Hand-over note after the visit to a packer of household goods.

They run their own packing lines and pay for every repair. Two people per shift now stack cartons by hand. They want a six-axis collaborative palletizing arm with a vacuum gripper, delivered with its own floor stand. We expect to sell 600 a year. It is a middle-priced product, and downtime counts as much as purchase price.

- **Load:** 20 kg at the tool flange, gripper included. Cartons weigh up to 13 kg and measure 300 x 200 to 600 x 400 mm.
- **Reach:** 1.4 m from the arm's vertical axis, gripper pointing down, with carton tops from 0.3 to 1.4 m above the floor.
- **Pace:** six cartons a minute over two shifts, each placed within ±2 mm.
- **Infeed:** the gripper must turn freely between guides 460 mm apart.
- **Stand:** at most 1.0 x 1.0 m of floor and 300 kg complete, bolted to concrete. It needs ventilated room for the customer's interface box, 250 x 250 x 120 mm.
- **Tools:** their other grippers fit ISO 9409-1-80-6-M8 and use 24 V M8 sensor plugs.
- **Supplies:** our existing controller, standing apart, gives 48 V at 50 A, or 75 A for 5 s, and 24 V at 1 A. Its battery still gives 48 V when drive power is off. Shop air is 6 bar.
- **Surroundings:** cardboard dust and splashes; the arm needs IP54.
- **People:** there is no fence. Contact forces must suit collaborative work. The stop button on the stand needs 100 mm of hand room from the turning shoulder. A pinned person must be freed without drive power.
- **Repair:** their own electrician must be able to change a joint without rewiring the arm, from a small stock of spares.

We machine, fabricate, coat and assemble in house, and buy from the usual foundries, moulders, toolmakers, electronics firms, and drive and pneumatics suppliers.

**Design reasoning**

**What the pallet asks of the arm**

The hard case is the level arm with 20 kg at its end. At 1.7 m the payload alone gives 20 x 9.81 x 1.7 = 334 N m at the shoulder. With the arm's own mass I estimate 650 N m there and 260 N m at the elbow, both still to be tested.

**Reaching both the bottom and the top layer**

1. **A fixed column puts the arm's foot 800 mm above the floor, and the shoulder axis at 1,030 mm.** The links are 825 and 746 mm long, and the wrist adds 129 mm. The cup lips hang 246 mm below the wrist. With them at 1.4 m, the wrist is 616 mm above the shoulder, so the reach is √(1571² − 616²) + 129 = 1,574 mm. With the foot on the floor the same sum gives about 810 mm, which fails. A lifting column would also work, but it adds a drive to repair and the fixed one already covers the range.

2. **The wrist is offset, with three equal joints.** An in-line wrist is slimmer but needs different drives packed into the forearm. Here six axes use three module sizes: two large, one medium and three small. That keeps the spares few.

**Turning 650 N m without backlash**

3. **Each joint has a hollow strain wave gear and a frameless motor.** A planetary gear with 3 arcmin of play would move the tool 1.5 mm at 1.7 m, most of the ±2 mm.

| Axis | Ratio | Motor torque through a 75 % gear | Gear rated / peak | Brake x ratio |
|---|---|---|---|---|
| Base, shoulder | 160 | 5.6 x 160 x 0.75 = 672 N m | 382 / 841 N m | 1,280 N m |
| Elbow | 120 | 3 x 120 x 0.75 = 270 N m | 178 / 459 N m | 480 N m |
| Wrists | 100 | 0.75 x 100 x 0.75 = 56 N m | 52 / 107 N m | 100 N m |

   At 3,200 rpm, 160:1 gives 120°/s. A ratio of 120 would need 7.2 N m from the shoulder motor, more than it has. With the gripper plumb, 20 kg at the 129 mm offset asks 25 N m of wrist 1, before the wrist's own mass.

4. **One crossed roller bearing carries each output.** At the base joint, 12 M6 screws on a 146 mm circle hold it. A tilting moment of 650 N m loads the worst screw with 4 x 650 / (12 x 0.146) = 1.5 kN. An absolute encoder on the output, besides the one on the motor, reads the joint's true angle.

**Links that come apart but leave no edges**

5. **Necks and spigots are held by radial countersunk screws under a rubber ring.** Bolted flanges would stand out from the skin. The large coupling has 24 M5 screws at 81 mm radius, so 841 N m puts 433 N on each. A dowel clocks it. The ring's greased lip closes the 0.5 mm running gap.

6. **Housings and arm tubes are A356 gravity die castings on cores.** At 600 arms a year we need 1,200 large and 1,800 small housings, and milling them from solid would turn most of the metal into chips. The upper arm has a 10 mm wall. At its 68 mm waist radius even 841 N m gives only about 7 MPa in the plain tube. The coupling necks are worse, at an estimated 31 MPa under the level, loaded arm, to be tested. Seats and seams are machined after casting.

7. **Caps are PC-ABS mouldings.** Each rim lands on a machined seam and squeezes a foam gasket from 2.5 to 1.6 mm. Four screws hide under a badge.

**Holding cardboard that leaks**

8. **The gripper has 22 bellows cups of 40 mm.** A 13 kg carton lifted at 5 m/s² needs 193 N, or 385 N with a factor of two. The smallest carton, centred and lengthwise, covers 16 cups, which hold 16 x 42 = 672 N. A ball valve over each cup closes when the cup is uncovered.

9. **The extruded 6063 profile is beam, vacuum chamber and ejector housing in one.** With covers and plugs it is 419 mm long. Another 51 mm cup pitch would make 470 mm and jam between the guides. With the ejector on the column, 200 l/min would have to come back through a 6 mm bore at 118 m/s. So the ejector sits in the profile, and its exhaust leaves through a foam-filled box.

**A stand that must not sway**

10. **The column is 160 x 160 x 8 mm steel tube, 580.5 mm long.** At 841 N m it tilts ML/EI = 0.00013 rad, which is 0.2 mm at 1.7 m. A 100 x 100 x 5 tube would give 1.5 mm. The deck and rails give too, and their share is still to be worked out. The 10 mm deck is welded to box rails. Four anchor lugs stand at least 580 mm apart, so the same moment, acting sideways, pulls each of two anchors with 725 N before the stand's weight helps.

11. **The rest of the stand is laser-cut sheet and sawn section, welded or screwed together and powder coated.** This needs no dedicated forming tools. The top plate under the arm is milled, because it locates the foot.

**Wires and hoses through six turning joints**

12. **The harness runs through the hollow joints, in a separate lead for each.** A lead is held at both ends and has a loose loop beyond the tube. Plugs join the leads, so a joint is changed without rewiring. The 8 and 6 mm air tubes run outside in a 42 mm conduit, where they can be replaced without opening a joint.

13. **Either safe-torque-off channel stops a drive and sets its brake.** Separate release cores lift single brakes from a battery in the controller.

**Bought:** gears, motors, bearings, brakes, encoders, seals, cups, ejector, valves, connectors, stop station and lamp.

**Making**

- Castings: bore the housings on one datum, turn necks and spigots, drill in jigs, paint.
- Shafts and cable tubes: turn, harden where seals run, grind.
- Plates inside the joints: turn and drill; mill the rear and tail plates as well.
- Gaskets, foam and badges: die cut.

**Assembly and service**

1. Weld and coat the stand. Fit cabinet, stop post, column and shroud, then the top plate.
2. Build and run in each module on the bench with its own lead.
3. Build upward from the foot: pass the plugs through, pin and screw the coupling, roll on the ring.
4. Plug in the flange board and close the tool flange.
5. Plug in and tie the leads at the drive boards, then close the caps.
6. Leak-test and mount the gripper, then lay the conduit with slack.
7. To change a joint, support the arm, open its cap under the badge and the place where its own lead ends, unplug and untie the leads, take off any conduit clamp in the way, roll back the rings and undo the couplings.

**Check against the brief**

The model below still lacks the hand cranks for shoulder and elbow and the safety-rated joint limits called for under the weak spots. Both hold up its release.

| Target | Verdict |
|---|---|
| 20 kg at the flange | To be tested; below peak gear torque, above rated torque when level |
| 13 kg carton | Met by mass: 18 kg with a gripper estimated at 5 kg |
| Carton sizes | Holding force met by calculation at the smallest; grip on real board to be tested |
| 1.4 m reach, 0.3 to 1.4 m high | Met by the links: 1,574 mm at the worst height; the conduit's slack there is to be tested |
| Six a minute, two shifts | Not shown: full speed is 3.6 m/s at 1.7 m, so the speed that contact forces allow must be worked out first, and the pace tested at it; gear life is open too |
| ±2 mm | To be tested |
| 460 mm guides | Met: 419 mm long, 433 mm across the corners |
| Floor 1.0 x 1.0 m | Met: 810 x 900 mm over the lugs |
| 300 kg | Met on an estimate of 248 kg |
| Interface box | Room met, with one filtered vent; cooling to be tested, fixing left to the customer |
| ISO flange, M8 sockets | Met: screw pattern, recess, dowel, sockets and the standard's 100 mm rim; the wrist's own 93 mm would leave 3.5 mm of air all round in a tool that fits over the rim, so the tool plate stands out that far under the light ring |
| 48 V, 24 V and air supplies | Voltages and connections met; current in a full cycle to be tested |
| IP54, contact forces | To be tested; work beside people is not met until the joint limits are safety-rated |
| 100 mm at the stop | Met: 144 mm |
| Release without drive power | Provided, but not met at shoulder and elbow while they need a sling first; to be tested |
| Joint change, few spares | Met in layout: plugs, and four spare modules in three sizes, as the base joint's lead ends in a different plug from the shoulder's; time to be tested |
| Middle price | Not costed; needs a costing at 600 a year before release |

I accept these weak spots, except the joint limits and the brake release, which must change first, and the gears' life and motors' margin, which stay open:

- The level, loaded arm exceeds the rated torque of the shoulder and elbow gears. The controller takes it through that pose slowly, and keeps the cycle's mean under the gears' limits of 586 and 281 N m. At that limit the shoulder gear keeps only (382 / 586)³ = 28 % of its life at rated torque, and the elbow's (178 / 281)³ = 25 %. So life over two shifts must be calculated from the real cycle, and a larger gear chosen if it is short, with a larger housing, as these gears are the largest that the present ones take. The shoulder motor has only 3 % in hand and the elbow's 4 %, on estimated loads and gear efficiency. Both must be measured, and stronger motors fitted if they fall short.
- All motors at full power would draw more than 5.5 kW, against 3.6 kW for 5 s. The controller shares it out, and slows the joints before they draw more than the supply gives.
- There are no hard stops. Software keeps the arm off the column and within the conduit's slack. With people beside it, these limits must be safety-rated and act on both safe-torque-off channels; whether our existing controller can do this has to be settled, and until then this need is missed.
- With the gripper turned level, wrist 2 reaches its rated torque when 20 kg hangs 265 mm from its axis. Full cartons stay upright.
- The ball valves close only once about nine cups are covered.
- The arm must be slung before the shoulder or elbow brake is released. A pinned person can't wait for that, and lifting the level, loaded arm by hand would take 650 / 1.7 = 382 N at the tool. So both joints need a detachable hand crank that turns the motor shaft against its set brake, with 13.4 N m at the shoulder: 8 for the brake and 650 / (160 x 0.75) = 5.4 for the arm; its fit in the modules and the time to free someone have to be worked out and tested.

design.py (build123d, millimetres) builds the pieces and their assembly, and ends with product, the parts list, where each made piece names the folder of its shop programs. Its other words: bodies: what moves as one, the first standing still; joins: how the copies of a body hold; joints: a tree, each at 0 in the pose drawn; couples: gears, screws, belts and cables; cables: drawn only; order: each copy with the way it comes from, and how far; show: about six seconds of the product at work; stands: false if it is held, hung or bolted down; mounted: what a wall, door or bench holds; yearly: how many are made in a year; spec: the ratings, loads, sizes and flows of such a product; drives: what moves each axis; tools: tool points with their payload. Part 1 of 4:

FILE: design.py
"""Six-axis collaborative palletizing arm, 20 kg, with an area vacuum gripper, on a fixed column."""
import math
from dataclasses import dataclass
from functools import cache

from build123d import *


# ---------------------------------------------------------------- axes and pose
BASE_Z = 800  # mounting face above the floor
SHOULDER_HEIGHT = 230  # mounting face to J2
UPPER_ARM = 825  # J2 to J3
FOREARM = 746  # J3 to J4
FOREARM_SIDE = 47  # the forearm's centre line beside J1
TOOL_FACE = 137  # J5 to the flange's face
YAW = -14  # J1
FOLD = 116  # J3, from the straight arm
FOLD_LIMIT = 165

# ---------------------------------------------------------------- threads and fits
G18 = 9.73  # G1/8, ISO 228
PITCH = {2: 0.4, 3: 0.5, 4: 0.7, 5: 0.8, 6: 1, 8: 1.25, G18: 0.907, 10: 1.5, 11: 1, 12: 1.75, 25: 1.5}
CLEARANCE = {2: 2.4, 3: 3.4, 4: 4.5, 5: 5.5, 6: 6.6, 8: 9, 10: 11, 12: 13.5}
HEAD = {2: 3.8, 3: 5.5, 4: 7, 5: 8.5, 6: 10, 8: 13, 10: 16, 12: 18}  # ISO 4762
BUTTON = {3: 5.7, 4: 7.6, 6: 10.5, 8: 14}  # ISO 7380
KEY = {2: 1.5, 3: 2.5, 4: 3, 5: 4, 6: 5, 8: 6, 10: 8, 12: 10}
COUNTERBORE = {4: 8, 5: 10, 6: 11, 8: 15, 12: 20}
SUNK = 0.15  # a countersunk head lies this far under the face
SLIP = 0.02  # off the radius of a pilot or a bonded seat
BEARING_FIT = 0.01  # where a bearing slides on: off a cable tube's radius, and off a rotor shaft's diameter
BEARING_PRESS = 0.006  # on a rotor shaft's radius under the front bearing, k5 to m5
STRETCH = 0.012  # of a seam ring over its neck
RUNNING_GAP = 0.5  # between two links
LIP = (2, 1, 0.65, 0.4)  # of a seam ring, greased, across the running gap: height, root, tip, how far the next link's face bends it
MOULDED_PLAY = 0.45  # on the radius, between large mouldings
BOARD = 1.6


@dataclass(frozen=True)
class Coupling:
    """A link's neck takes the next piece's spigot on a ledge; a dowel in the ledge clocks it, and a rubber ring hides the radial screws."""
    name: str
    r: float  # outside of the ring
    band: float  # width of the ring
    rubber: float
    wall: float
    ledge: float
    spigot_wall: float
    screws: tuple  # count, thread, length
    dowel: tuple  # diameter, length

    neck_r = property(lambda c: c.r - c.rubber)
    socket_r = property(lambda c: c.neck_r - c.wall)
    room_r = property(lambda c: c.socket_r - c.ledge)
    neck = property(lambda c: c.band - RUNNING_GAP)
    row = property(lambda c: round(1.12 * c.screws[1] + SUNK + 1, 2))  # as near the root as the countersink can work, which leaves the most metal toward the rim


# The level, loaded arm stresses the metal between a screw and the rim with 31 MPa at most, half of what the casting bears without end.
LARGE = Coupling("Shoulder", 90, 16, 3, 6, 8, 11, (24, 5, 16), (4, 10))
MEDIUM = Coupling("Elbow", 71.5, 11, 2.5, 5, 6, 9, (24, 4, 12), (3, 8))
SLIM = Coupling("Forearm", 55, 11, 2.5, 6, 6, 8, (24, 4, 16), (3, 8))
SMALL = Coupling("Wrist", 46.5, 9, 2, 3.5, 4, 7, (12, 3, 10), (2, 6))

BEARING_WIDTH = 7  # rotor bearings, series 618
PRELOAD = (1.2, 1.8)  # wave spring under the front bearing: fitted and free height
BUSH = (0.7, 0.8, 6)  # round a cable: wall, collar, length
LEAD_HOLE, LEAD_PITCH = 5, 7  # for each of a motor's three leads
BUS_SOCKET, BUS_ANGLE = (3, 2.6), -45  # side-entry JST GH, 4.3 high: middle to mouth, height of its line; where the one for the tube lies
XT30, XT60, XT90 = (5, 2.6, 8), (-7.2, 4.2, 12), (-10.9, 5.2, 14)  # power plugs: minus pole to plus pole, height of the cores, length out of the socket
CORE_GAP, BEND = 0.8, 3.2  # rubber between the signal line and a power core; radius of the harness's bends in diameters
TIE_HEAD, TIE_HOLE, TIE_BARB = 3.6, 3, 0.5  # push-mount cable ties behind the plugs
GRIP = (1, 1, 4, 0.05)  # split rubber insert round the harness: collar's width and height, length, oversize on the radius
SHAFT_FLAT = 0.4  # under the set screws of brake hub and encoder ring
BRAKE_HUB = (5, 4)  # hexagon: across flats over the shaft's diameter, wall at its turned corners
ENCODER_RING, ENCODER_GAP = (5, 3), 0.5  # wall and height; air to the reader
RING_SCREW, TUBE_FLAT = (2, 4), 0.3  # an encoder ring's set screw; the flat on the cable tube that clocks it
SHIM_WALL = 1.5  # the shim under the output encoder ring is as thick as the air gap
READER_LEDGE, PILLAR_LIP, BAY_CORNER = 4.5, 1.5, 4.5
TAIL_WIDTH = 4  # tail bearing, series 617
TAIL_PLATE, TAIL_SCREW_OFFSET = 5, 7.5
BOARD_BOSS, THERMAL_PAD = (6.5, 2.4), 3  # the bosses bear where the board has no copper, and the pad is squeezed to their height
PILOT_LENGTH = 6
CORD, GROOVE, GROOVE_DEPTH = 2, (1.5, 4.3), 1.5  # O-rings on the output flange's pilot and on the front plate's spigot
SPIGOT_PLAY = 0.08  # on the radius: the front plate is centred by its rim alone
FACE_CORD, FACE_GROOVE = 1, (1.3, 0.75)  # O-ring in the face of the crossed roller bearing, inside its screws; the groove's width and depth
GEAR_WAY = 0.1  # on the radius, where the circular spline passes to its seat
SPLINE_RUN_OUT = 1.5  # in pitches, past the circular spline's screws: their holes stay blind between the grease and the motor
SPACER, STUDS, UNDERCUT = 5.5, (8, 6), 0.75  # M3 spacers on the drive board and on the LED board
GASKET, GASKET_GAP = 1, 0.85  # in the gripper, free and squeezed
CAP_GASKET, CAP_REBATE, CAP_RIM = 2.5, 1.6, 1  # a cap's rim lands on the milled seam, and the rebate behind it squeezes the foam
CAP_DRAW = 0.2  # air under a cap's screw bosses, by which the screws spring its rim onto the seam
SEAM_STOCK = 2
BADGE, BADGE_MARGIN = 0.5, 0.7  # it lies flat inside the dish's rounded corner
ZERO_TICK = (5.5, 1.6, 0.5, 5)  # on both sides of the large housings, at each ring: length, width, depth, distance from the ring


@dataclass(frozen=True)
class Lead:
    """A length of harness: two power cores, and between them a line with the bus, both stop channels and a release core for each brake further on."""
    core: float
    line: float
    ways: int

    pitch = property(lambda lead: (lead.core + lead.line) / 2 + CORE_GAP)


THICK, THIN = Lead(4, 2.6, 10), Lead(2.1, 2.1, 7)
LANES = {1: "red plastic", 0: "grey plastic", -1: "black plastic"}  # plus, the signal line, minus
SERVICE_LOOP = (0.27, 0.7)  # of a lead in a branch, by the radius of the room: its first bend, its reach


@dataclass(frozen=True)
class Module:
    """One size of joint module. Its axis is z, the output looks down, the cap up, and the branch along x from z = 0."""
    name: str
    coupling: Coupling
    out: float  # branch axis to the output flange's face
    branch: float  # joint axis to the branch's ledge
    belly_r: float
    top: tuple  # the cap's end: radius, height, edge radius
    blend: tuple  # run of the branch's blend toward the output and toward the cap
    slant: tuple  # the cap's seam: height on the axis, slope
    recess: tuple  # half width, depth
    wall: float
    cap_wall: float
    cap_side: float
    floor: float  # bottom of the room round the motor's sleeve
    sleeve_r: float
    roller: tuple  # crossed roller bearing: outside, width, inner ring's outside, pilot
    roller_screws: tuple  # count, thread, length, circle
    flange_screws: tuple
    gear: tuple  # size, ratio, rated and peak torque
    spline: tuple  # circular spline: outside, width, pitch circle
    spline_screws: tuple
    cup: tuple  # flexspline: length below the teeth, boss, bore, boss thickness, threaded clamp ring
    cup_screws: tuple
    cup_pins: tuple
    keepers: tuple  # two screws that keep the clamp ring in the cup: thread, length
    front: tuple  # thickness of the front plate, of the bulkhead
    seal: tuple  # outside, width
    track: float  # of the seal on the rotor shaft; the front bearing passes over it without touching
    journal: tuple  # rotor shaft: diameter, bore, bearing's outside
    press: float  # on the radius, under the wave generator
    spring: tuple  # waves, strip, newtons as fitted
    snap: tuple  # snap ring: groove's diameter, width, thickness
    motor: tuple  # outside, stack, end winding, bore, rotor's bore, bare rim
    rear: float  # rear plate's face above the windings
    rear_screws: tuple  # count, thread, length
    brake: tuple  # outside, height, length of its screws, thread of the hub's set screws
    tube: tuple  # outside, wall, tail bearing's outside, width of the seal in the rotor shaft
    tube_snap: tuple  # snap ring under the output encoder ring
    bay: float  # width of the four bays between the rear plate's pillars
    post_r: float
    post: float  # length of the spacers under the cap
    lead: tuple  # motor leads: diameter, radius at which they rise
    board: tuple  # radius, flat
    bridge: tuple  # the power stage and its thermal pad: distance from the axis, width, length
    plugs: tuple  # distance from the axis at which the cables meet the plugs: from the tube, to the branch, from the motor
    mates: tuple  # the harness's power plugs, at the tube and at the branch
    leads: tuple  # and its lengths, in the same order
    bus: tuple  # the signal line's sockets: distance of the tube's from the axis, place of the branch's
    line_tie: float  # the signal line is tied down this far beside the cores
    drop: float  # a lead's service loop lies this far from the axis, clear of the sleeve

    end = property(lambda j: j.coupling.band - j.out)
    race = property(lambda j: j.end + 1)
    shoulder = property(lambda j: j.race + j.roller[1])
    teeth = property(lambda j: j.shoulder - 1 + j.cup[0])
    gear_top = property(lambda j: j.teeth + j.spline[1])
    bulkhead = property(lambda j: j.gear_top + j.front[0])
    hub_r = property(lambda j: j.motor[3] / 2 + 0.5)
    cam_r = property(lambda j: j.track / 2 - 0.5)
    cup_top = property(lambda j: j.shoulder - 1 + j.cup[3])
    cup_seat = property(lambda j: j.cup_top + j.cup[4] - j.cup_screws[2])
    spring_seat = property(lambda j: j.gear_top + j.seal[1] + 2)
    front_bearing = property(lambda j: j.spring_seat + PRELOAD[0])
    stack = property(lambda j: j.bulkhead + j.front[1] + 1 + j.motor[2])
    windings = property(lambda j: j.stack + j.motor[1] + j.motor[2])
    sleeve_top = property(lambda j: j.windings + 3)
    rear_top = property(lambda j: j.windings + j.rear)
    rear_bearing = property(lambda j: j.rear_top - BEARING_WIDTH)
    hub_z = property(lambda j: j.rear_top + j.snap[2])
    brake_top = property(lambda j: j.rear_top + j.brake[1])
    motor_ring = property(lambda j: j.brake_top + 0.5)
    reader = property(lambda j: j.motor_ring + ENCODER_RING[1] + ENCODER_GAP)
    output_ring = property(lambda j: j.reader + BOARD + ENCODER_GAP)
    tail = property(lambda j: j.output_ring + ENCODER_RING[1] + 0.5)
    pillar_r = property(lambda j: j.brake[0] / 2 + 0.5)
    reader_r = property(lambda j: j.pillar_r + READER_LEDGE)
    tail_r = property(lambda j: j.post_r + 5)
    tube_bore = property(lambda j: j.tube[0] - 2 * j.tube[1])
    board_z = property(lambda j: j.tail + TAIL_PLATE + BOARD_BOSS[1])
    face = property(lambda j: Pos(0, 0, j.board_z + BOARD))
    post_top = property(lambda j: j.board_z + BOARD + j.post + CAP_DRAW)
    rotor_bearing = property(lambda j: (j.journal[0], j.journal[2], BEARING_WIDTH))
    tail_bearing = property(lambda j: (j.tube[0], j.tube[2], TAIL_WIDTH))
    barrel = property(lambda j: ((j.coupling.r, j.end), (j.belly_r, -15), j.top[:2]))
    seam = property(lambda j: Plane(Pos(0, 0, j.slant[0]) * Rot(0, -j.slant[1], 0)))
    neck = property(lambda j: Pos(j.branch, 0, 0) * Rot(0, 90, 0))


SHOULDER = Module(
    "Shoulder", LARGE, out=115, branch=100, belly_r=92, top=(83, 144, 10), blend=(8, 22), slant=(82, 25), recess=(56, 4),
    wall=6, cap_wall=3, cap_side=3.5, floor=-30, sleeve_r=68, roller=(157, 31, 112, 68), roller_screws=(12, 6, 35, 146), flange_screws=(12, 8, 20, 92),
    gear=(40, 160, 382, 841), spline=(135, 17, 101.6), spline_screws=(16, 6, 35, 120), cup=(28.6, 64, 32, 8, 10), cup_screws=(8, 10, 30, 50),
    cup_pins=(4, 6, 20, 56), keepers=(3, 16), press=0.02, spring=(6, 0.5, 100), snap=(38.5, 2.3, 1.5), track=38, tube_snap=(24, 1.75, 1.2),
    front=(7, 13), seal=(52, 7), journal=(40, 33, 52), motor=(115, 33, 6.5, 87, 72, 2.8), rear=10, rear_screws=(4, 4, 16), brake=(88, 26, 35, 4),
    tube=(25, 2, 32, 4), bay=38, post_r=54, post=35, lead=(3.2, 50), board=(70, 63), bridge=(33, 22, 44), plugs=(22, 57, 55),
    mates=(XT90, XT90), leads=(THICK, THICK), bus=(38, (28, 20.5)), line_tie=15, drop=84)
ELBOW = Module(
    "Elbow", MEDIUM, out=103, branch=97, belly_r=74, top=(66.5, 102, 6), blend=(16, 14), slant=(53, 30), recess=(47, 3.5),
    wall=5, cap_wall=2.5, cap_side=3.2, floor=-30, sleeve_r=52, roller=(126, 24, 90, 55), roller_screws=(12, 4, 30, 118), flange_screws=(12, 6, 16, 72),
    gear=(32, 120, 178, 459), spline=(110, 14, 81.3), spline_screws=(16, 5, 30, 100), cup=(23.8, 52, 26, 7, 10), cup_screws=(8, 8, 25, 40),
    cup_pins=(4, 5, 16, 45), keepers=(3, 16), press=0.02, spring=(5, 0.5, 95), snap=(29, 2.3, 1.5), track=28, tube_snap=(16.2, 1.75, 1.2),
    front=(6, 10), seal=(42, 7), journal=(30, 23, 42), motor=(85, 29, 5.5, 63, 51, 2.2), rear=10, rear_screws=(4, 4, 16), brake=(70, 21, 30, 4),
    tube=(17, 1.5, 23, 3), bay=36, post_r=45, post=18, lead=(2.6, 38.5), board=(54, 48), bridge=(25, 20, 44), plugs=(13, 42, 44),
    mates=(XT30, XT60), leads=(THIN, THICK), bus=(30, (18, 17.5)), line_tie=12, drop=69)
WRIST = Module(
    "Wrist", SMALL, out=72, branch=57, belly_r=49, top=(45.5, 69, 3), blend=(9, 4.5), slant=(28, 28), recess=(34, 2),
    wall=4, cap_wall=2, cap_side=3, floor=17.5, sleeve_r=42, roller=(85, 18.5, 58, 35), roller_screws=(8, 3, 20, 78), flange_screws=(8, 4, 12, 46),
    gear=(20, 100, 52, 107), spline=(70, 7.5, 50.8), spline_screws=(12, 3, 16, 62), cup=(21.3, 32, 16, 4, 6), cup_screws=(8, 5, 16, 24),
    cup_pins=(2, 3, 10, 27), keepers=(2, 8), press=0.015, spring=(4, 0.4, 45), snap=(19.2, 1.75, 1.2), track=19, tube_snap=(11.4, 1.1, 1),
    front=(4, 7.5), seal=(27, 4), journal=(20, 16, 32), motor=(70, 10, 5, 51, 40, 2), rear=9.5, rear_screws=(4, 3, 12), brake=(48, 12, 20, 3),
    tube=(12, 1, 18, 3), bay=22, post_r=31, post=6, lead=(1.6, 29), board=(40, 36), bridge=(18.5, 11, 28), plugs=(14, 30.5, 29),
    mates=(XT30, XT30), leads=(THIN, THIN), bus=(23, (11, 14.5)), line_tie=8.5, drop=44)

# ---------------------------------------------------------------- links
FOOT_R, FOOT_RIM = 123, 20
FOOT_EDGE = 0.5  # chamfer round the sole
FOOT_HEIGHT = SHOULDER_HEIGHT - SHOULDER.out
FOOT_FLARE = ((119, FOOT_RIM), (97, 62), (LARGE.r, FOOT_HEIGHT))
FOOT_BOLTS = (6, 12, 40, 210)  # count, thread, length, circle
FOOT_DOWEL, FOOT_SLOT = (8.03, 12), 12  # a slip hole and a slot toward it take two 8 m6 dowels: width and depth; the slot's length
FOOT_SOCKET, FOOT_THREAD = Pos(0, 96, 45) * Rot(-90, 0, 0), 25  # face and thread of the main connector
FOOT_SPOT_FACE = 44  # round the connector's hexagon, for a 30 mm socket spanner, ISO 2725-1
FEED_THROUGH, BASE_PLUG = 25, (9, 36)  # its length into the foot; the plug there: length of its nut's thread and of its body
FOOT_LOOP = (50, 20)  # of the base joint's lead: reach, radius
UPPER_ARM_ROWS = ((90, 132), (87.5, 176), (83, 222), (76.5, 298), (72, 374), (69, 450), (68, 525), (69, 600), (71.5, 686))  # radius, distance from J2
FOREARM_ROWS = ((55, 166), (50, 250), (46.5, 335), (45, 430), (44.5, 530), (45.5, 620), (46.5, 668))  # radius, distance from J3
UPPER_ARM_WALL, FOREARM_WALL = 10, 6.5
ELBOW_FACE = SHOULDER.branch + SHOULDER.out - ELBOW.out - FOREARM_SIDE  # forearm's centre line to J3's flange
ELBOW_BARREL = ((MEDIUM.r, -ELBOW_FACE), (72, 0), (65, 84))
ELBOW_BRANCH, ELBOW_EDGE = 100, 20
ELBOW_WALL = 7
LIGHT_RING = (130, 140)  # on the base joint, above its branch
LID_R = 81.5
PLUG_PEGS = (1.95, 10.87, 3)  # of the large motors' Molex Mega-Fit header
LED_POSTS, LED_BOARD_R = (25, 7), 70

# ---------------------------------------------------------------- tool flange, ISO 9409-1-80-6-M8
ISO_RIM, ISO_CIRCLE, ISO_RECESS, ISO_DOWEL = 100, 80, 50, 8
FLANGE_LIGHT = (-124, -115)
FLANGE_SEAM = -80
STRIP, STRIP_R, STRIP_LEAD = (5, 1.6), 42.5, 15  # LED strip behind the light ring: width and thickness, its seat, angle of its lead
STRIP_PORT = (12, 4)  # the strip's plug under the IO board
FLANGE_BORE_R, FLANGE_POCKET_R = 30, 21
FLANGE_SCREWS = (6, 5, 25, 72)
IO_BOARD_Z, IO_SCREW_R = -111, 25.5
IO_BOSS = (6.5, 1)  # three of them hold the IO board's tracks and vias off the tool plate
IO_INLET = Pos(-15, 0)  # the IO board has the plugs and ties of a wrist board's branch, shifted by this
SOCKET_Z, SOCKET_ANGLES, SOCKET_SINK = -93, (270, 225), 1.5
SEALANT = 0.25  # a clear film over the light ring, so that the tool plate's screws clamp metal on metal
SOCKET_THREAD, IO_PORT_R = 11, 20  # and where each socket's lead plugs into the IO board

# ---------------------------------------------------------------- gripper; z = 0 on top of its profile
ADAPTER = (112, 120, 13)
ADAPTER_SCREW_X = 46
ADAPTER_PLAY = 0.1  # off the pilot's diameter: it enters with the dowel though their distance scatters by 0.04 each way
PROFILE = (382, 128, 47)
PROFILE_EDGE = 6
PROFILE_FLOOR = 6
SLOT = (6.2, 2, 11.5, 7.5)  # slot 6: mouth, lip, width, depth
TOP_SLOT_Y, SIDE_SLOT_Z = 32, -24
FLUTES = (-33, -36, -39)
COVER, COVER_NOTCH = 15, 12  # a notch lies in line with each top slot
COVER_SCREWS = [(y, z) for y in (-56, 56) for z in (-11, -40)]
EJECTOR_D, EJECTOR_LENGTH, EJECTOR_Z = 20, 100, -16
AIR_PORTS, AIR_TUBES = (0, -45), (8, 6)  # ejector, blow-off
GAUGE_PORT = (-30, -31)
SUCTION_X, EXHAUST_X = (-170, -128), -75
CUP_D, CUP_HEIGHT, CUP_PITCH, CUP_ROW = 40, 39, 51, 44
CUPS = [((i + 0.5) * CUP_PITCH, y) for i in range(4) for y in (-CUP_ROW, CUP_ROW)] + [(i * CUP_PITCH, 0) for i in (1, 2, 3)]  # on each plate
CUP_PLATE = (179, 124, 8)
CUP_PLATE_SCREWS = [(i * CUP_PITCH, y) for i in (1, 2, 3) for y in (-56, 56)]
NIPPLE, BALL = 7.5, 4
BALL_POCKET, BALL_SEAT = 6, 2.5  # a ball lifts at 15 l/min; with all cups open each draws 9, so they shut only once a carton covers some
BLEED = (1, 1)  # diameter and offset of a notch in each seat, through which a cup that seals late is emptied until its ball drops
SILENCER, SILENCER_X, SILENCER_EAVES, SILENCER_WALL = (114, 90, 28), -117, 22, 2
SILENCER_ARCH, SILENCER_ARCH_X = (21, 14, 18, 0.5), -26  # raised on each side: width, height of its shoulders and of its crown, rise
SILENCER_FLUTE, SILENCER_FLUTES = (2.2, 0.4), (41, 45, 49, 53)  # across the roof's inner end: width and depth; places
SILENCER_FILLET, SILENCER_ROOT = 1, 0.6  # inside corners between its walls, and where the tray and the screw wells hang from its roof
SENSOR, SENSOR_X, SENSOR_SCREW_X, SENSOR_BEVEL = (31, 20, 11), 12, 12.7, 5
BRACKET, BRACKET_SCREW_X, WASHER = (86, 24, 3), 35, (5.3, 10, 1)
SENSOR_LEAD, CABLE_TIE, CABLE_TIE_AT = 3.5, (2.5, 1), (33, -88, -235)  # the tie's width and thickness, and its place under the flange
SIDE_WALL = 3  # behind the side slots

# ---------------------------------------------------------------- dress pack
CONDUIT = 42  # over its corrugations, which are drawn smooth
CLAMP_WIDTH, CLAMP_LINER, CLAMP_BAND, CLAMP_SADDLE = 27, 2, 1, 8.5
CLAMP_LOOP, CLAMP_BOLT, CLAMP_TAB = 26, 46, 62  # from the lock's middle to its loops, to the bolt's ends, and to the ends of the band's welded tabs
FOREARM_CLAMP = 150  # from J3
HOLDER, HOLDER_CENTRE, HOLDER_SWIVEL = (52, 53, 22), 28.5, 50
HOLDER_WINDOW, HOLDER_WINDOWS = (4, 9, 1.5), ((-6, 46), (6, 46), (0, 36))  # at the lid's hinge and latch

# ---------------------------------------------------------------- station
DECK, DECK_Y, DECK_Z = (810, 780, 10), 130, 160
DECK_EDGE = 0.4  # chamfer on both sides of its outline
RAIL = (75, 150, 4)  # box section
INNER_RAIL_Y = 55
ANCHOR, ANCHOR_X = (80, 60, 12), 290
HATCH, HATCHES, HATCH_SCREW_X = (100, 46, 2), ((283, 360), (275, 268)), 40
COLUMN = (160, 8)  # square tube
COLUMN_FOOT, COLUMN_HEAD, TOP_PLATE = (260, 260, 20), (200, 200, 19.5), (270, 270, 20)  # the head is ground flat after welding
COLUMN_BOLTS = [(x, y) for x in (-110, -45, 45, 110) for y in (-110, 110)]
HEAD_BOLTS = [(x, y) for x in (-55, 0, 55) for y in (-55, 55)]
SHEET = 1.5
SHROUD, SHROUD_Y, SHROUD_TOP, SHROUD_CORNER = (380, 350), 15, 740, 40
RIM, RIM_OPENING = 3, (304, 210)
FRAME = 4  # behind the door and the cabinet's covers
SHROUD_CLEAT, CLEAT_SCREW = (55, 220, 3), (144, 85)
DOOR, DOOR_Z, DOOR_GAP = (250, 420), 405, 1.5
DOOR_SCREWS = ((-90, -202), (90, -202))
LATCH, LATCHES = (28, 46), ((-80, 168), (80, 168))
GLAND_AT, GLAND_D = (-50, 670), 50  # the conduit's gland on the shroud's front
INLET_AT, INLET_D = (-105, 260), 16  # air inlet on the left side
WIRE_WAY, GROMMET_D = (110, 300), 20  # from the shroud into the cabinet
VALVES, VALVES_AT, VALVE_SCREW_X = (70, 90, 36), (10, 450), 29
SHELF, SHELF_Y, SHELF_SCREW_Y = (33, 120, 40, 2), -20, 40  # reach, length, drop, sheet
CABINET, CABINET_Y, CABINET_Z, CABINET_CORNER = (536, 378, 205), 200, 369, 20
CABINET_SCREWS = [(s * x, z) for s in (-1, 1) for x, z in ((225, 178), (257, 150), (257, 0), (225, -178))]
CABINET_FEET, CABINET_FOOT = [(x, y) for x in (-200, 200) for y in (40, 165)], 20
CABINET_SOCKET = (170, 92)  # on its roof
FILTER, FILTER_AT = (140, 104), (112, 119)
LOUVRES, LOUVRE_PITCH = 14, 6
TERMINALS_AT, TERMINAL_SCREW_X, LAMP_WAY = (110, 110), 44, (170, 70)  # on the cabinet's floor
LAMP_AT, LAMP_D, LAMP = (333, 470), 52, (22, 78, 30)
LAMP_NECK, LAMP_FOOT = (44, 10), (62, 2)  # diameter and height of each
# The stop stands behind the cabinet, where the shoulder passes it at more than the 100 mm that ISO 13854 asks for a hand.
POST_AT, POST, POST_PLATE = (50, 482), (40, 615, 2), (66, 66, 5)
POST_FOOT, POST_BOLTS = (100, 66, 6), [(x, y) for x in (-40, 40) for y in (-22, 22)]
POST_SCREW_Y, POST_WAY, STOP_GLAND = 27, 28, 16
POST_OUTLET = (10, 15)  # for the stop's cable, toward the cabinet: diameter, height
STOP_BOX = (68, 72, 50)


# ================================================================ helpers
UP = (Align.CENTER, Align.CENTER, Align.MIN)
DOWN = (Align.CENTER, Align.CENTER, Align.MAX)
FLIP = Rot(180, 0, 0)


def corners(points):
    """The plain corners of an outline; a third number on a point is its chamfer."""
    out = []
    for before, point, after in zip([points[-1], *points], points, [*points[1:], points[0]]):
        if len(point) == 2:
            out.append(point)
            continue
        for other in (before, after):
            share = point[2] / math.dist(point[:2], other[:2])
            out.append(tuple(p + (o - p) * share for p, o in zip(point[:2], other)))
    return [p for p, q in zip(out, [*out[1:], out[0]]) if math.dist(p, q) > 1e-6]


def half_section(points):
    """The sketch of a turned shape, from (radius, z) points."""
    return Face(Wire.make_polygon([(r, 0, z) for r, z in corners(points)]))


def ring_section(inside, outside, low, high, edge=0):
    ends = (edge,) if edge else ()
    return half_section([(inside, low), (outside, low, *ends), (outside, high, *ends), (inside, high)])


def closed(curve, *points):
    """The sketch bounded by a curve and by straight lines from its end, through (x, z) points, to its start."""
    way = [curve @ 1, *(Vector(x, 0, z) for x, z in points), curve @ 0]
    return Face(Wire([curve, *Wire.make_polygon(way, close=False).edges()]))


def slab(width, height, radius=0, at=(0, 0)):
    """The sketch of a rectangle, with round corners if it has a radius."""
    face = Face.make_rect(width, height)
    return Pos(*at) * (face.fillet_2d(radius, face.vertices()) if radius else face)


def disc(diameter, at=(0, 0)):
    return Pos(*at) * Face(Wire.make_circle(diameter / 2))


def hexagon(across):
    return Face(Wire.make_polygon([Vector(across / math.sqrt(3), 0).rotate(Axis.Z, 60 * k) for k in range(6)]))


def squircle(half):
    """Four flat arcs with round corners."""
    tip = half * (math.sqrt(7) - 1) / 2
    side = Edge.make_three_point_arc((tip, -tip), (half, 0), (tip, tip))
    face = Face(Wire([side.rotate(Axis.Z, 90 * k) for k in range(4)]))
    return face.fillet_2d(0.6 * half, face.vertices())


def pierced(outline, *openings):
    return outline.cut(*openings).faces()[0]


def bolt_circle(count, diameter, z, start=0, down=False):
    """Places on a circle; their z looks out of the work."""
    return [Rot(0, 0, start + 360 * k / count) * Pos(diameter / 2, 0, z) * (FLIP if down else Pos()) for k in range(count)]


def radial(count, radius, z, start=0):
    return [Rot(0, 0, start + 360 * k / count) * Pos(radius, 0, z) * Rot(0, 90, 0) for k in range(count)]


def spots(points, z, down=False):
    return [Pos(x, y, z) * (FLIP if down else Pos()) for x, y in points]


@dataclass(frozen=True)
class Holes:
    """A pattern of like holes."""
    name: str
    places: list
    d: float
    depth: float
    tap: float = 0
    thread: float = 0
    counterbore: tuple = ()  # diameter, depth
    countersink: float = 0
    reamed: bool = False
    flat: bool = False
    point: float = 140


def tapped(name, places, size, length, run_out=2):
    return Holes(name, places, round(size - PITCH[size] + 0.01, 1), length + run_out * PITCH[size], size, length)


def tapped_through(name, places, size, thickness):
    return tapped(name, places, size, thickness + 2 * PITCH[size])


def tapped_for(name, places, screws, grip, run_out=2):
    """Blind threads that go run_out pitches past the screws' tips."""
    return tapped(name, places, screws[1], screws[2] - grip + run_out * PITCH[screws[1]], run_out)


def clear(name, places, size, thickness, counterbore=0, sunk=False):
    return Holes(name, places, CLEARANCE[size], thickness + 0.5, counterbore=(COUNTERBORE[size], counterbore) if counterbore else (),
                 countersink=2.24 * size + 2 * SUNK if sunk else 0)


def drill(patterns):
    """Cuts patterns of holes into the piece that is being built."""
    for h in patterns:
        r = h.d / 2
        mouth = [(r, 0)]
        if h.tap:
            mouth = [(r, -h.thread), (h.tap / 2, -h.thread), (h.tap / 2, 0)]
        if h.counterbore:
            mouth = [(r, -h.counterbore[1]), (h.counterbore[0] / 2, -h.counterbore[1]), (h.counterbore[0] / 2, 0)]
        if h.countersink:
            mouth = [(r, r - h.countersink / 2), (h.countersink / 2 + 0.2, 0)]
        point = 0 if h.flat else r / math.tan(math.radians(h.point / 2))
        section = half_section([(0, -h.depth - point), (r, -h.depth), *mouth[:-1], (mouth[-1][0], 0.2), (0, 0.2)])
        cutter = Solid.revolve(section, 360, Axis.Z)
        add([place * cutter for place in h.places], mode=Mode.SUBTRACT, clean=False)


def turned(profile, patterns=()):
    with BuildPart() as piece:
        revolve(half_section(profile), Axis.Z)
        drill(patterns)
    return piece.part


def plain_ring(inside, outside, low, high, edge=0):
    with BuildPart() as ring:
        revolve(ring_section(inside / 2, outside / 2, low, high, edge), Axis.Z)
    return ring.part


def plate(sketch, thickness, patterns=()):
    with BuildPart() as piece:
        extrude(sketch, thickness, dir=(0, 0, 1))
        drill(patterns)
    return piece.part


# ================================================================ the arm's skin
def barrel_arc(barrel, inset=0):
    return Edge.make_three_point_arc(*[(inset - r, 0, z) for r, z in barrel])


def barrel_radius(barrel, z):
    arc = barrel_arc(barrel)
    return math.sqrt(arc.radius ** 2 - (z - arc.arc_center.Z) ** 2) - arc.arc_center.X


def barrel_section(barrel, inset=0, low=None, high=None, edge=0, foot=0):
    """Half section of a bellied barrel, or of the room inside it; edge rounds its top and foot its bottom."""
    low, high = barrel[0][1] if low is None else low, barrel[2][1] if high is None else high
    face = closed(barrel_arc([(barrel_radius(barrel, z), z) for z in (low, (low + high) / 2, high)], inset), (0, high), (0, low))
    for radius, row in ((edge, -1), (foot, 0)):
        if radius:
            face = face.fillet_2d(radius, [face.vertices().group_by(Axis.Z)[row].sort_by(Axis.X)[0]])
    return face


@cache
def tee(barrel, branch_r, branch, blend, edge=0):
    """A barrel with a branch along x. The blend leaves the branch's rim square and lands on the barrel without a crease."""
    arc, ribs, count, spread = barrel_arc(barrel), [], 48, min(84, 88 * branch_r / barrel[1][0])
    for k in range(count):
        across, along = math.cos(2 * math.pi * k / count), -math.sin(2 * math.pi * k / count)
        z = along * (branch_r * (1 + 0.16 * across ** 2) + (blend[1] + blend[0]) / 2 + (blend[1] - blend[0]) / 2 * along)
        outward = Vector(1, 0, 0).rotate(Axis.Z, spread * across * (0.8 + 0.2 * across ** 2))
        rim, landing = Vector(branch, branch_r * across, branch_r * along), outward * barrel_radius(barrel, z) + Vector(0, 0, z)
        normal = outward + Vector(0, 0, (z - arc.arc_center.Z) / arc.radius)
        ribs.append((rim, rim - Vector((rim - landing).dot(normal) / normal.X, 0, 0), landing))
    rows = [[a * (1 - t) ** 2 + b * 2 * t * (1 - t) + c * t ** 2 for a, b, c in ribs] for t in (k / 6 for k in range(7))]
    flare = Shell.make_loft([Wire(Edge.make_spline(row, periodic=True, parameters=list(range(count + 1)))) for row in rows]).face()
    mouth, saddle = sorted((e for e in flare.edges() if e.is_closed), key=lambda e: e.length)
    *ends, side = Solid.revolve(barrel_section(barrel, edge=edge), 360, Axis.Z).faces().sort_by(SortBy.AREA)
    return Solid(Shell([side.make_holes([Wire(saddle)]), flare, Face(Wire(mouth)), *ends])).fix()


def neck_profile(c, z=0):
    """From the ring's seat over the neck to the ledge."""
    return [(c.neck_r, z), (c.neck_r, z + c.neck), (c.socket_r, z + c.neck, 0.5), (c.socket_r, z)]


def coupling_screws(c, radius):
    return radial(c.screws[0], radius, c.row, 180 / c.screws[0])


def coupling_dowel(c, z=0, down=False):
    """It stands one diameter proud of the ledge."""
    return bolt_circle(1, c.socket_r + c.room_r, z, 90, down)


def neck_holes(c, place):
    return [clear("coupling screws", [place * p for p in coupling_screws(c, c.neck_r)], c.screws[1], c.wall, sunk=True),
            Holes("clocking dowel", [place * p for p in coupling_dowel(c)], c.dowel[0], c.dowel[1] - c.dowel[0] + 1, reamed=True)]


def spigot_holes(c, place, hollow=False):
    places = [place * p for p in coupling_screws(c, c.socket_r)]
    threads = tapped_through("coupling threads", places, c.screws[1], c.spigot_wall + 1) if hollow else tapped_for("coupling threads", places, c.screws, c.wall - SUNK)
    return [threads, Holes("clocking dowel", [place * p for p in coupling_dowel(c, down=True)], c.dowel[0] + 0.2, c.dowel[0] + 1, reamed=True)]


def seam_ring_radii(c):
    """Bore and outside, as moulded."""
    return [r - round(STRETCH * c.neck_r, 1) for r in (c.neck_r, c.r)]


def make_seam_ring(c):
    """It is drawn as moulded. Stretched on, it is flush with the skin; its bore then seals on the neck, and its lip on the turned end face of the next link."""
    (height, thickness, tip, bent), (bore_r, r) = LIP, seam_ring_radii(c)
    root, tip_r = c.band - height, r - 0.3
    lip = [(bore_r + thickness, root), (tip_r, c.band + bent - tip), (tip_r - tip, c.band + bent), (bore_r, root + tip)]
    return turned([(bore_r, 0), (r, 0, 0.4), (r, root, 0.4), *lip])


def housing_skin(j):
    skin, (length, width, depth, lift) = tee(j.barrel, j.coupling.r, j.branch, j.blend), ZERO_TICK
    ticks = radial(2, barrel_radius(j.barrel, j.end + lift) + 0.3, j.end + lift, 90) + [j.neck * place for place in radial(2, j.coupling.r + 0.3, -lift, 90)]
    return skin if j is WRIST else skin.cut(*(place * FLIP * Solid.extrude_taper(slab(length, width), (0, 0, depth + 0.3), 25) for place in ticks)).solid()


def sleeve_profile(j):
    """The inner sleeve round bearing, gear and motor."""
    bearing_r, gear_r = j.roller[0] / 2 + 3, max(j.spline[0] / 2 + 6, j.sleeve_r)
    step = j.shoulder + 3 * j.roller_screws[1] + 4
    boss_r, boss_top = max(j.spline_screws[3] / 2 + j.spline_screws[1], j.sleeve_r), j.teeth + j.spline_screws[2] + 3
    boss = [(boss_r, boss_top), (j.sleeve_r, boss_top + boss_r - j.sleeve_r)] if boss_r > j.sleeve_r else []
    return [(0, j.race), (bearing_r, j.race), (bearing_r, step), (gear_r, step + bearing_r - gear_r), (gear_r, j.bulkhead + 2),
            (boss_r, j.bulkhead + 2 + gear_r - boss_r), *boss, (j.sleeve_r, j.sleeve_top), (0, j.sleeve_top)]


def housing_bore(j):
    """Seats of the crossed roller bearing, the circular spline and the stator; the rotor passes through the bulkhead."""
    bearing_r, gear_r, stator_r = j.roller[0] / 2, j.spline[0] / 2, j.motor[0] / 2 + SLIP
    coil_r, back = j.motor[0] / 2 - j.motor[5] + 1, j.bulkhead + j.front[1]
    return [(0, j.end), (bearing_r + 0.5, j.end), (bearing_r, j.end + 0.5), (bearing_r, j.shoulder), (gear_r + GEAR_WAY, j.shoulder),
            (gear_r + GEAR_WAY, j.teeth - 1), (gear_r, j.teeth), (gear_r, j.bulkhead),
            (j.hub_r, j.bulkhead, 0.8), (j.hub_r, back), (coil_r, back), (coil_r, j.stack), (stator_r, j.stack), (stator_r, j.sleeve_top - 0.5),
            (stator_r + 0.5, j.sleeve_top), (0, j.sleeve_top)]


def roller_grip(j):
    return j.roller[1] - j.roller_screws[1] - 0.5


def screw_circle(screws, z, down=False, start=None):
    return bolt_circle(screws[0], screws[3], z, 180 / screws[0] if start is None else start, down)


def rear_circle(j, z):
    return bolt_circle(j.rear_screws[0], j.motor[0] / 2 + j.sleeve_r, z, 10)


def post_circle(j, z):
    return bolt_circle(4, 2 * j.post_r, z, 45)


def brake_circle(j, z):
    return bolt_circle(3, j.brake[0] - 7, z)


def housing_holes(j):
    return [tapped_for("bearing threads", screw_circle(j.roller_screws, j.shoulder, True), j.roller_screws, roller_grip(j)),
            tapped_for("circular spline threads", screw_circle(j.spline_screws, j.bulkhead, True), j.spline_screws, j.bulkhead - j.teeth, SPLINE_RUN_OUT),
            tapped_for("rear plate threads", rear_circle(j, j.sleeve_top), j.rear_screws, j.rear_top - j.sleeve_top),
            *neck_holes(j.coupling, j.neck)]


def seam_sketch(j, inset, height=0):
    """The barrel's section in the seam's plane, or at a height above it."""
    plane = j.seam.offset(height)
    return plane.to_local_coords((Solid.revolve(barrel_section(j.barrel, inset), 360, Axis.Z) & Face.make_rect(500, 500, plane)).faces()[0])


def seam_land(j):
    """The seam is milled flat outside this outline."""
    return seam_sketch(j, j.wall + 1.5)


def make_housing(j):
    with BuildPart() as housing:
        add(housing_skin(j))
        split(bisect_by=j.seam.offset(SEAM_STOCK), keep=Keep.BOTTOM)
        extrude(j.seam * pierced(disc(3 * j.belly_r), seam_land(j)), 2 * SEAM_STOCK, dir=j.seam.z_dir, mode=Mode.SUBTRACT)
        revolve(barrel_section(j.barrel, j.wall, low=j.floor, foot=j.wall / 2), Axis.Z, mode=Mode.SUBTRACT)
        extrude(Plane.YZ * disc(2 * j.coupling.room_r), j.branch + 1, mode=Mode.SUBTRACT)
        revolve(half_section(sleeve_profile(j)), Axis.Z)
        revolve(j.neck * half_section(neck_profile(j.coupling)), Axis.X)
        revolve(half_section(housing_bore(j)), Axis.Z, mode=Mode.SUBTRACT)
        drill(housing_holes(j))
    return housing.part


def add_recess(j, top, post_top):
    """The squircle dish in a cap's end, with four screw wells that its badge hides. Both inside corners of its slope are rounded with half the wall."""
    half, depth = j.recess
    floor, wall = top - depth, j.cap_wall
    loft([Pos(0, 0, floor - wall) * squircle(half + wall / 2), Pos(0, 0, top - wall / 2) * squircle(half + depth + wall)])
    loft([Pos(0, 0, floor) * squircle(half), Pos(0, 0, top + 1) * squircle(half + depth + 1)], mode=Mode.SUBTRACT)
    flats = faces().filter_by(Plane.XY)
    dish, ceiling = (flats.sort_by_distance(at)[0] for at in ((0, 0, floor), (half + depth + wall, 0, top - wall)))
    fillet(dish.edges() + ceiling.inner_wires().edges(), wall / 2)
    well, seat = floor - post_top, wall - 0.5
    boss = Solid.revolve(half_section([(0, 0), (4.6, 0), (4.8, well - 0.5), (0, well - 0.5)]), 360, Axis.Z)
    hole = Solid.revolve(half_section([(0, -1), (1.7, -1), (1.7, seat), (3.1, seat), (3.2, well + 0.1), (0, well + 0.1)]), 360, Axis.Z)
    add([place * boss for place in post_circle(j, post_top)])
    add([place * hole for place in post_circle(j, post_top)], mode=Mode.SUBTRACT)


def cut_rim(j):
    """Ends a cap at the seam, with the gasket's rebate behind its rim."""
    split(bisect_by=j.seam, keep=Keep.TOP)
    add(Solid.revolve(barrel_section(j.barrel, CAP_RIM), 360, Axis.Z).split(j.seam.offset(CAP_REBATE), Keep.BOTTOM), mode=Mode.SUBTRACT)


def make_cap(j):
    _, top, edge = j.top
    with BuildPart() as cap:
        revolve(barrel_section(j.barrel, edge=edge), Axis.Z)
        revolve(barrel_section(j.barrel, j.cap_side, high=top - j.cap_wall, edge=edge - j.cap_wall), Axis.Z, mode=Mode.SUBTRACT)
        cut_rim(j)
        add_recess(j, top, j.post_top)
    return cap.part


def cap_gasket_sketch(j):
    return pierced(*(seam_sketch(j, inset, CAP_REBATE / 2) for inset in (CAP_RIM + 0.6, j.wall + 0.6)))


def make_cap_gasket(j):
    return plate(cap_gasket_sketch(j), CAP_GASKET)


def badge_sketch(j):
    return squircle(j.recess[0] - BADGE_MARGIN)


def make_badge(j):
    return plate(badge_sketch(j), BADGE)


def make_base_skirt():
    j = SHOULDER
    with BuildPart() as skirt:
        revolve(barrel_section(j.barrel, high=LIGHT_RING[0]), Axis.Z)
        revolve(barrel_section(j.barrel, j.cap_side), Axis.Z, mode=Mode.SUBTRACT)
        cut_rim(j)
    return skirt.part


def base_light_profile():
    low, high = LIGHT_RING
    r = barrel_radius(SHOULDER.barrel, low)
    spigot = r - SHOULDER.cap_side - MOULDED_PLAY
    return [(spigot - 1.2, low - 2.5), (spigot - 0.05, low - 2.5), (spigot, low), (r - 0.3, low), (r - 1, high, 1.5), (spigot - 1.35, high)]


def make_base_light_ring():
    return turned(base_light_profile())


def led_post_top():
    return SHOULDER.board_z + 2 * BOARD + sum(LED_POSTS) + CAP_DRAW


def make_base_lid():
    low, top, spigot = LIGHT_RING[1], LIGHT_RING[1] + SHOULDER.cap_wall, base_light_profile()[-1][0] - MOULDED_PLAY
    with BuildPart() as lid:
        revolve(half_section([(0, low), (spigot - 1.8, low), (spigot - 1.7, low - 2.5), (spigot - 0.1, low - 2.5), (spigot, low), (LID_R, low),
                              (LID_R - 0.2, top, 1.5), (0, top)]), Axis.Z)
        add_recess(SHOULDER, top, led_post_top())
    return lid.part


def foot_room():
    return [(LARGE.room_r, FOOT_HEIGHT), (LARGE.room_r, FOOT_HEIGHT - 8), (80, FOOT_HEIGHT - 20), (84, 50), (86, 0)]


def foot_dowels(z, down=False):
    return bolt_circle(2, FOOT_BOLTS[3], z, 90, down)


def foot_slot_sketch():
    """The second dowel only clocks the foot, whatever the pitch of the two."""
    with BuildSketch(foot_dowels(0)[1]) as slot:
        SlotOverall(FOOT_SLOT, FOOT_DOWEL[0])
    return slot.sketch.face()


def foot_holes():
    scallop = FOOT_HEIGHT - 30
    return [Holes("bolt scallops", screw_circle(FOOT_BOLTS, scallop, start=0), 22, scallop - FOOT_RIM - 1, flat=True),
            clear("bolt holes", screw_circle(FOOT_BOLTS, 0, True, 0), FOOT_BOLTS[1], FOOT_RIM + 2),
            Holes("base dowel", foot_dowels(0, True)[:1], *FOOT_DOWEL, reamed=True),
            Holes("connector's face", [FOOT_SOCKET * Pos(0, 0, 22)], FOOT_SPOT_FACE, 22, flat=True),
            tapped_through("connector's thread", [FOOT_SOCKET], FOOT_THREAD, 14),
            *neck_holes(LARGE, Pos(0, 0, FOOT_HEIGHT))]


def foot_flare():
    return Edge.make_three_point_arc(*[(r, 0, z) for r, z in FOOT_FLARE])


def make_foot():
    slot = foot_slot_sketch()
    with BuildPart() as foot:
        revolve(closed(foot_flare(), *foot_room(), (FOOT_R - FOOT_EDGE, 0), (FOOT_R, FOOT_EDGE), (FOOT_R, FOOT_RIM - 5)), Axis.Z)
        revolve(half_section(neck_profile(LARGE, FOOT_HEIGHT)), Axis.Z)
        extrude(slot, FOOT_DOWEL[1], dir=(0, 0, 1), mode=Mode.SUBTRACT)
        drill(foot_holes())
    return foot.part


@dataclass(frozen=True)
class Limb:
    """A waisted tube with a spigot at each end; z is measured from the joint at its root."""
    rows: tuple
    wall: float
    root: Coupling
    low: float
    tip: Coupling
    high: float
    even: slice  # the rows along which the core follows the skin; beyond them the wall thickens toward the spigots


UPPER_LIMB = Limb(UPPER_ARM_ROWS, UPPER_ARM_WALL, LARGE, SHOULDER.branch, MEDIUM, UPPER_ARM - ELBOW.branch, slice(1, None))
FORE_LIMB = Limb(FOREARM_ROWS, FOREARM_WALL, SLIM, ELBOW_BRANCH, SMALL, FOREARM - WRIST.branch, slice(1, -1))


def limb_waist(limb, inset=0):
    return Edge.make_spline([(r - inset, 0, z) for r, z in (limb.rows[limb.even] if inset else limb.rows)], None if inset else [(0, 0, 1), (0, 0, 1)])


def spigot_profile(c, z, way):
    """From the tube's skin over the shoulder to the spigot's end at z; way points into the tube."""
    r = c.socket_r - SLIP
    return [(c.r, z + way * c.band), (r, z + way * c.band), (r, z + way * 0.6), (r - 0.6, z)]


def limb_room(limb, past=0):
    root_r, tip_r = (c.socket_r - c.spigot_wall for c in (limb.root, limb.tip))
    return closed(limb_waist(limb, limb.wall), (tip_r, limb.high - limb.tip.band - 6), (tip_r, limb.high + past), (0, limb.high + past),
                  (0, limb.low - past), (root_r, limb.low - past), (root_r, limb.low + limb.root.band + 6))


def limb_holes(limb):
    return [*spigot_holes(limb.root, Pos(0, 0, limb.low), True), *spigot_holes(limb.tip, Pos(0, 0, limb.high) * FLIP, True)]


def make_limb(limb):
    ends = [*spigot_profile(limb.tip, limb.high, -1), (0, limb.high), (0, limb.low), *reversed(spigot_profile(limb.root, limb.low, 1))]
    with BuildPart() as tube:
        revolve(closed(limb_waist(limb), *ends), Axis.Z)
        revolve(limb_room(limb, 1), Axis.Z, mode=Mode.SUBTRACT)
        drill(limb_holes(limb))
    return tube.part


ELBOW_NECK = Pos(0, 0, -ELBOW_FACE) * FLIP
FOREARM_NECK = Pos(ELBOW_BRANCH, 0, 0) * Rot(0, 90, 0)


def elbow_skin():
    return tee(ELBOW_BARREL, SLIM.r, ELBOW_BRANCH, (8, 8), ELBOW_EDGE)


def elbow_room():
    return barrel_section(ELBOW_BARREL, ELBOW_WALL, ELBOW_WALL - ELBOW_FACE, ELBOW_BARREL[2][1] - ELBOW_WALL, ELBOW_EDGE - ELBOW_WALL, 5)


def elbow_holes():
    return [*neck_holes(MEDIUM, ELBOW_NECK), *neck_holes(SLIM, FOREARM_NECK)]

def make_elbow_piece():
    with BuildPart() as elbow:
        add(elbow_skin())
        revolve(elbow_room(), Axis.Z, mode=Mode.SUBTRACT)
        extrude(disc(2 * MEDIUM.room_r), -ELBOW_FACE - 1, mode=Mode.SUBTRACT)
        extrude(Plane.YZ * disc(2 * SLIM.room_r), ELBOW_BRANCH + 1, mode=Mode.SUBTRACT)
        revolve(ELBOW_NECK * half_section(neck_profile(MEDIUM)), Axis.Z)
        revolve(FOREARM_NECK * half_section(neck_profile(SLIM)), Axis.X)
        drill(elbow_holes())
    return elbow.part


# ================================================================ inside a joint: made pieces
def output_flange_profile(j):
    rim_r, hub_r, pilot_r, tube_r = j.coupling.socket_r - SLIP, j.roller[2] / 2 - 1, j.roller[3] / 2 - SLIP, j.tube[0] / 2 + SLIP
    rim, top, lip_r = j.end - RUNNING_GAP, j.race + PILOT_LENGTH, j.tube[0] / 2 - j.tube[1]
    return [(lip_r, -j.out, 0.3), (rim_r, -j.out, 0.6), (rim_r, rim, 0.3), (hub_r, rim), (hub_r, j.race, 0.3), (pilot_r, j.race), (pilot_r, top, 0.5),
            (tube_r, top, 0.5), (tube_r, 2 - j.out), (lip_r, 2 - j.out)]


def o_ring_groove(j):
    """Bottom radius, and both flanks."""
    return j.roller[3] / 2 - GROOVE_DEPTH, j.race + GROOVE[0], j.race + GROOVE[1]


def output_flange_holes(j):
    size = j.flange_screws[1]
    return [clear("screws to the inner race", screw_circle(j.flange_screws, -j.out, True, 0), size, j.out + j.race, size + 0.5),
            *spigot_holes(j.coupling, Pos(0, 0, -j.out))]


def make_output_flange(j):
    bottom, low, high = o_ring_groove(j)
    with BuildPart() as flange:
        revolve(half_section(output_flange_profile(j)), Axis.Z)
        revolve(ring_section(bottom, bottom + CORD, low, high), Axis.Z, mode=Mode.SUBTRACT)
        drill(output_flange_holes(j))
    return flange.part


def cable_tube_profile(j, stock=0):
    r, low, high = j.tube[0] / 2 - BEARING_FIT + stock, 2 - j.out, j.tail + TAIL_PLATE - 0.5
    return [(j.tube_bore / 2, low), (r, low, 0.4), (r, high, 0.4), (j.tube_bore / 2, high)]


def tube_groove(j):
    """For the snap ring that is the output encoder ring's shoulder, level with the reader's face: bottom radius, and both flanks."""
    top = j.output_ring - ENCODER_GAP
    return j.tube_snap[0] / 2, top - j.tube_snap[2], top + 0.05


def tube_flat_sketch(j):
    return Pos(0, 0, j.output_ring) * slab(2, j.tube[0], at=(TUBE_FLAT - j.tube[0] / 2 - 1, 0))


def make_cable_tube(j):
    bottom, low, high = tube_groove(j)
    with BuildPart() as tube:
        revolve(half_section(cable_tube_profile(j)), Axis.Z)
        revolve(ring_section(bottom, bottom + 1, low, high), Axis.Z, mode=Mode.SUBTRACT)
        extrude(tube_flat_sketch(j), ENCODER_RING[1], mode=Mode.SUBTRACT)
    return tube.part


def clamp_ring_sketch(j):
    return pierced(disc(j.cup[1] + j.cup_screws[1]), disc(j.tube[0] + 2))


def keeper_circle(j, z):
    return bolt_circle(2, j.cup_pins[3], z, 360 / j.cup_screws[0])


def clamp_ring_holes(j):
    return [tapped_through("threads", screw_circle(j.cup_screws, j.cup[4]), j.cup_screws[1], j.cup[4]),
            clear("keepers", keeper_circle(j, j.cup[4]), j.keepers[0], j.cup[4]),
            Holes("pins", screw_circle(j.cup_pins, j.cup[4], start=0), j.cup_pins[1] + 0.2, j.cup[4] + 0.5)]


def make_clamp_ring(j):
    return plate(clamp_ring_sketch(j), j.cup[4], clamp_ring_holes(j))


def front_plate_profile(j):
    r, seat_r, seal_r, relief_r = j.spline[0] / 2 - SLIP, j.journal[2] / 2, j.seal[0] / 2, j.spline[2] / 2 + 1
    top, lip_r = j.front_bearing + BEARING_WIDTH, min(seat_r - 2, seal_r - 1)
    spigot_r, spigot = j.hub_r - SPIGOT_PLAY, j.bulkhead + PILOT_LENGTH
    return [(relief_r, j.gear_top), (r, j.gear_top, 0.3), (r, j.bulkhead, 0.6), (spigot_r, j.bulkhead), (spigot_r, spigot, 0.5),
            (seat_r + 3.5, spigot), (seat_r + 3.5, top, 0.5), (seat_r, top, 0.4),
            (seat_r, j.spring_seat), (lip_r, j.spring_seat), (lip_r, j.spring_seat - 1), (seal_r, j.spring_seat - 1),
            (seal_r, j.gear_top + 1, 0.5), (relief_r, j.gear_top + 1)]


def front_plate_holes(j):
    return [clear("circular spline screws", screw_circle(j.spline_screws, j.gear_top, True), j.spline_screws[1], j.front[0])]


def front_groove(j):
    """Its O-ring keeps the gear's grease from the motor and the brake: bottom radius, and both flanks."""
    return j.hub_r - GROOVE_DEPTH, j.bulkhead + GROOVE[0], j.bulkhead + GROOVE[1]


def make_front_plate(j):
    bottom, low, high = front_groove(j)
    with BuildPart() as front:
        revolve(half_section(front_plate_profile(j)), Axis.Z)
        revolve(ring_section(bottom, bottom + CORD, low, high), Axis.Z, mode=Mode.SUBTRACT)
        drill(front_plate_holes(j))
    return front.part


def rotor_shaft_profile(j, stock=0):
    """Seats, from the gear's end: wave generator, seal, front bearing, magnet ring, each larger than the last; then one sliding seat for rear bearing, brake hub and encoder ring."""
    r, bore_r, drum_r = j.journal[0] / 2 + BEARING_PRESS + stock, j.journal[1] / 2, j.motor[4] / 2 - SLIP + stock
    seat_r, track_r, step_r, collar_r = j.cam_r + j.press + stock, j.track / 2 + stock, j.journal[0] / 2 + 1.5, j.motor[4] / 2 + 1.5
    front, drum_top, top, tail_r = j.front_bearing + BEARING_WIDTH, j.stack + j.motor[1] + 2, j.reader - ENCODER_GAP, r - BEARING_PRESS - BEARING_FIT / 2
    return [(bore_r, j.teeth, 0.3), (seat_r, j.teeth, 0.4), (seat_r, j.gear_top), (track_r, j.gear_top, 0.2), (track_r, j.spring_seat),
            (r, j.spring_seat, 0.3), (r, front), (step_r, front), (step_r, j.stack - 2),
            (drum_r, j.stack - 2, 0.5), (drum_r, drum_top), (collar_r, drum_top), (collar_r, drum_top + 1.5), (step_r, drum_top + 1.5),
            (step_r, j.rear_bearing), (tail_r, j.rear_bearing), (tail_r, top, 0.3), (bore_r, top)]


def snap_groove(j):
    """Bottom radius, and both flanks."""
    return j.snap[0] / 2, j.rear_top, j.hub_z + 0.05


def shaft_flat_sketch(j):
    return Pos(0, 0, j.hub_z + 1) * slab(16, 30, 6, (SHAFT_FLAT - j.journal[0] / 2 - 8, 0))


def make_rotor_shaft(j):
    bottom, low, high = snap_groove(j)
    with BuildPart() as shaft:
        revolve(half_section(rotor_shaft_profile(j)), Axis.Z)
        revolve(ring_section(bottom, bottom + 2, low, high), Axis.Z, mode=Mode.SUBTRACT)
        extrude(shaft_flat_sketch(j), j.reader - j.hub_z, mode=Mode.SUBTRACT)
    return shaft.part


def rear_plate_profile(j):
    """A dish round the brake. The bays leave four pillars of its wall, which centre the encoder's reader and the tail plate, and lead the drive's heat to the housing."""
    low, seat_r, spigot_r, lip_r, top = j.windings + 1, j.journal[2] / 2, j.motor[0] / 2, j.tail_r + PILLAR_LIP, j.tail + PILLAR_LIP
    return [(seat_r - 1.7, low), (spigot_r, low, 0.4), (spigot_r, j.sleeve_top), (j.sleeve_r, j.sleeve_top, 0.3), (j.sleeve_r, j.rear_top, 0.2),
            (lip_r, j.rear_top), (lip_r, top), (j.tail_r + SLIP, top, 0.3), (j.tail_r + SLIP, j.tail), (j.reader_r + SLIP, j.tail, 0.3),
            (j.reader_r + SLIP, j.reader), (j.pillar_r, j.reader), (j.pillar_r, j.rear_top), (seat_r, j.rear_top, 0.3), (seat_r, j.rear_bearing),
            (seat_r - 1.7, j.rear_bearing)]


def bay_sketches(j, start):
    """Four bays for the plugs and leads, from a radius outward."""
    return [place * slab(20, j.bay, BAY_CORNER) for place in bolt_circle(4, 2 * start + 20, 0)]


def pillar_gaps(j):
    return [Rot(0, 0, angle) * slab(2 * j.sleeve_r + 30, j.bay, 10.5) for angle in (0, 90)]


def reader_screws(j, z):
    return bolt_circle(4, j.pillar_r + j.reader_r, z, 45)


def tail_screws(j, z):
    return bolt_circle(4, j.reader_r + j.tail_r, z, 45 + math.degrees(TAIL_SCREW_OFFSET / j.post_r))


def lead_ways(j, z):
    """For the motor's three phases, and for the thermistor in its winding."""
    return [Rot(0, 0, angle) * Pos(-j.lead[1], 0, z) for angle in (*(math.degrees(k * LEAD_PITCH / j.lead[1]) for k in (-1, 0, 1)), -90)]


def rear_plate_holes(j):
    thickness = j.rear - 1
    return [clear("screws to the housing", rear_circle(j, j.rear_top), j.rear_screws[1], j.rear_top - j.sleeve_top),
            tapped_through("brake threads", brake_circle(j, j.rear_top), 3, thickness),
            Holes("motor leads' ways", lead_ways(j, j.rear_top), LEAD_HOLE, thickness + 0.5),
            tapped("reader threads", reader_screws(j, j.reader), 2, 5.5),
            tapped("tail plate threads", tail_screws(j, j.tail), 3, 7)]


def make_rear_plate(j):
    with BuildPart() as rear:
        revolve(half_section(rear_plate_profile(j)), Axis.Z)
        for gap in pillar_gaps(j):
            extrude(Pos(0, 0, j.rear_top) * gap, j.board_z - j.rear_top, mode=Mode.SUBTRACT)
        drill(rear_plate_holes(j))
    return rear.part


def tail_plate_profile(j, rim=False):
    """With rim: as it leaves the lathe, with the ring from which the board's bosses are milled."""
    seat_r, face, ring_r = j.tube[2] / 2 + SLIP, j.tail + TAIL_PLATE, j.post_r - BOARD_BOSS[0] / 2 - 0.5
    edge = [(j.tail_r, j.board_z), (ring_r, j.board_z), (ring_r, face)] if rim else [(j.tail_r, face)]
    return [(seat_r, j.tail, 0.3), (j.tail_r, j.tail, 0.3), *edge, (seat_r - 1, face), (seat_r - 1, j.tail + TAIL_WIDTH), (seat_r, j.tail + TAIL_WIDTH)]


def boss_sketches(j):
    return [place * disc(BOARD_BOSS[0]) for place in post_circle(j, j.tail + TAIL_PLATE)]


def tail_plate_holes(j):
    return [clear("screws to the pillars", tail_screws(j, j.tail + TAIL_PLATE), 3, TAIL_PLATE),
            tapped_through("spacer threads", post_circle(j, j.board_z), 3, j.board_z - j.tail)]


def make_tail_plate(j):
    with BuildPart() as tail:
        revolve(half_section(tail_plate_profile(j)), Axis.Z)
        extrude(boss_sketches(j), BOARD_BOSS[1])
        extrude([Pos(0, 0, j.tail) * bay for bay in bay_sketches(j, j.pillar_r)], TAIL_PLATE, mode=Mode.SUBTRACT)
        drill(tail_plate_holes(j))
    return tail.part


def thermal_pad_sketch(j):
    return slab(*j.bridge[1:], at=(-j.bridge[0], 0))


def tie_places(j):
    """For the power cores and for the signal line, behind the plugs at the branch."""
    return spots([(j.plugs[1] + TIE_HEAD / 2, y) for y in (0, j.line_tie)], 0)
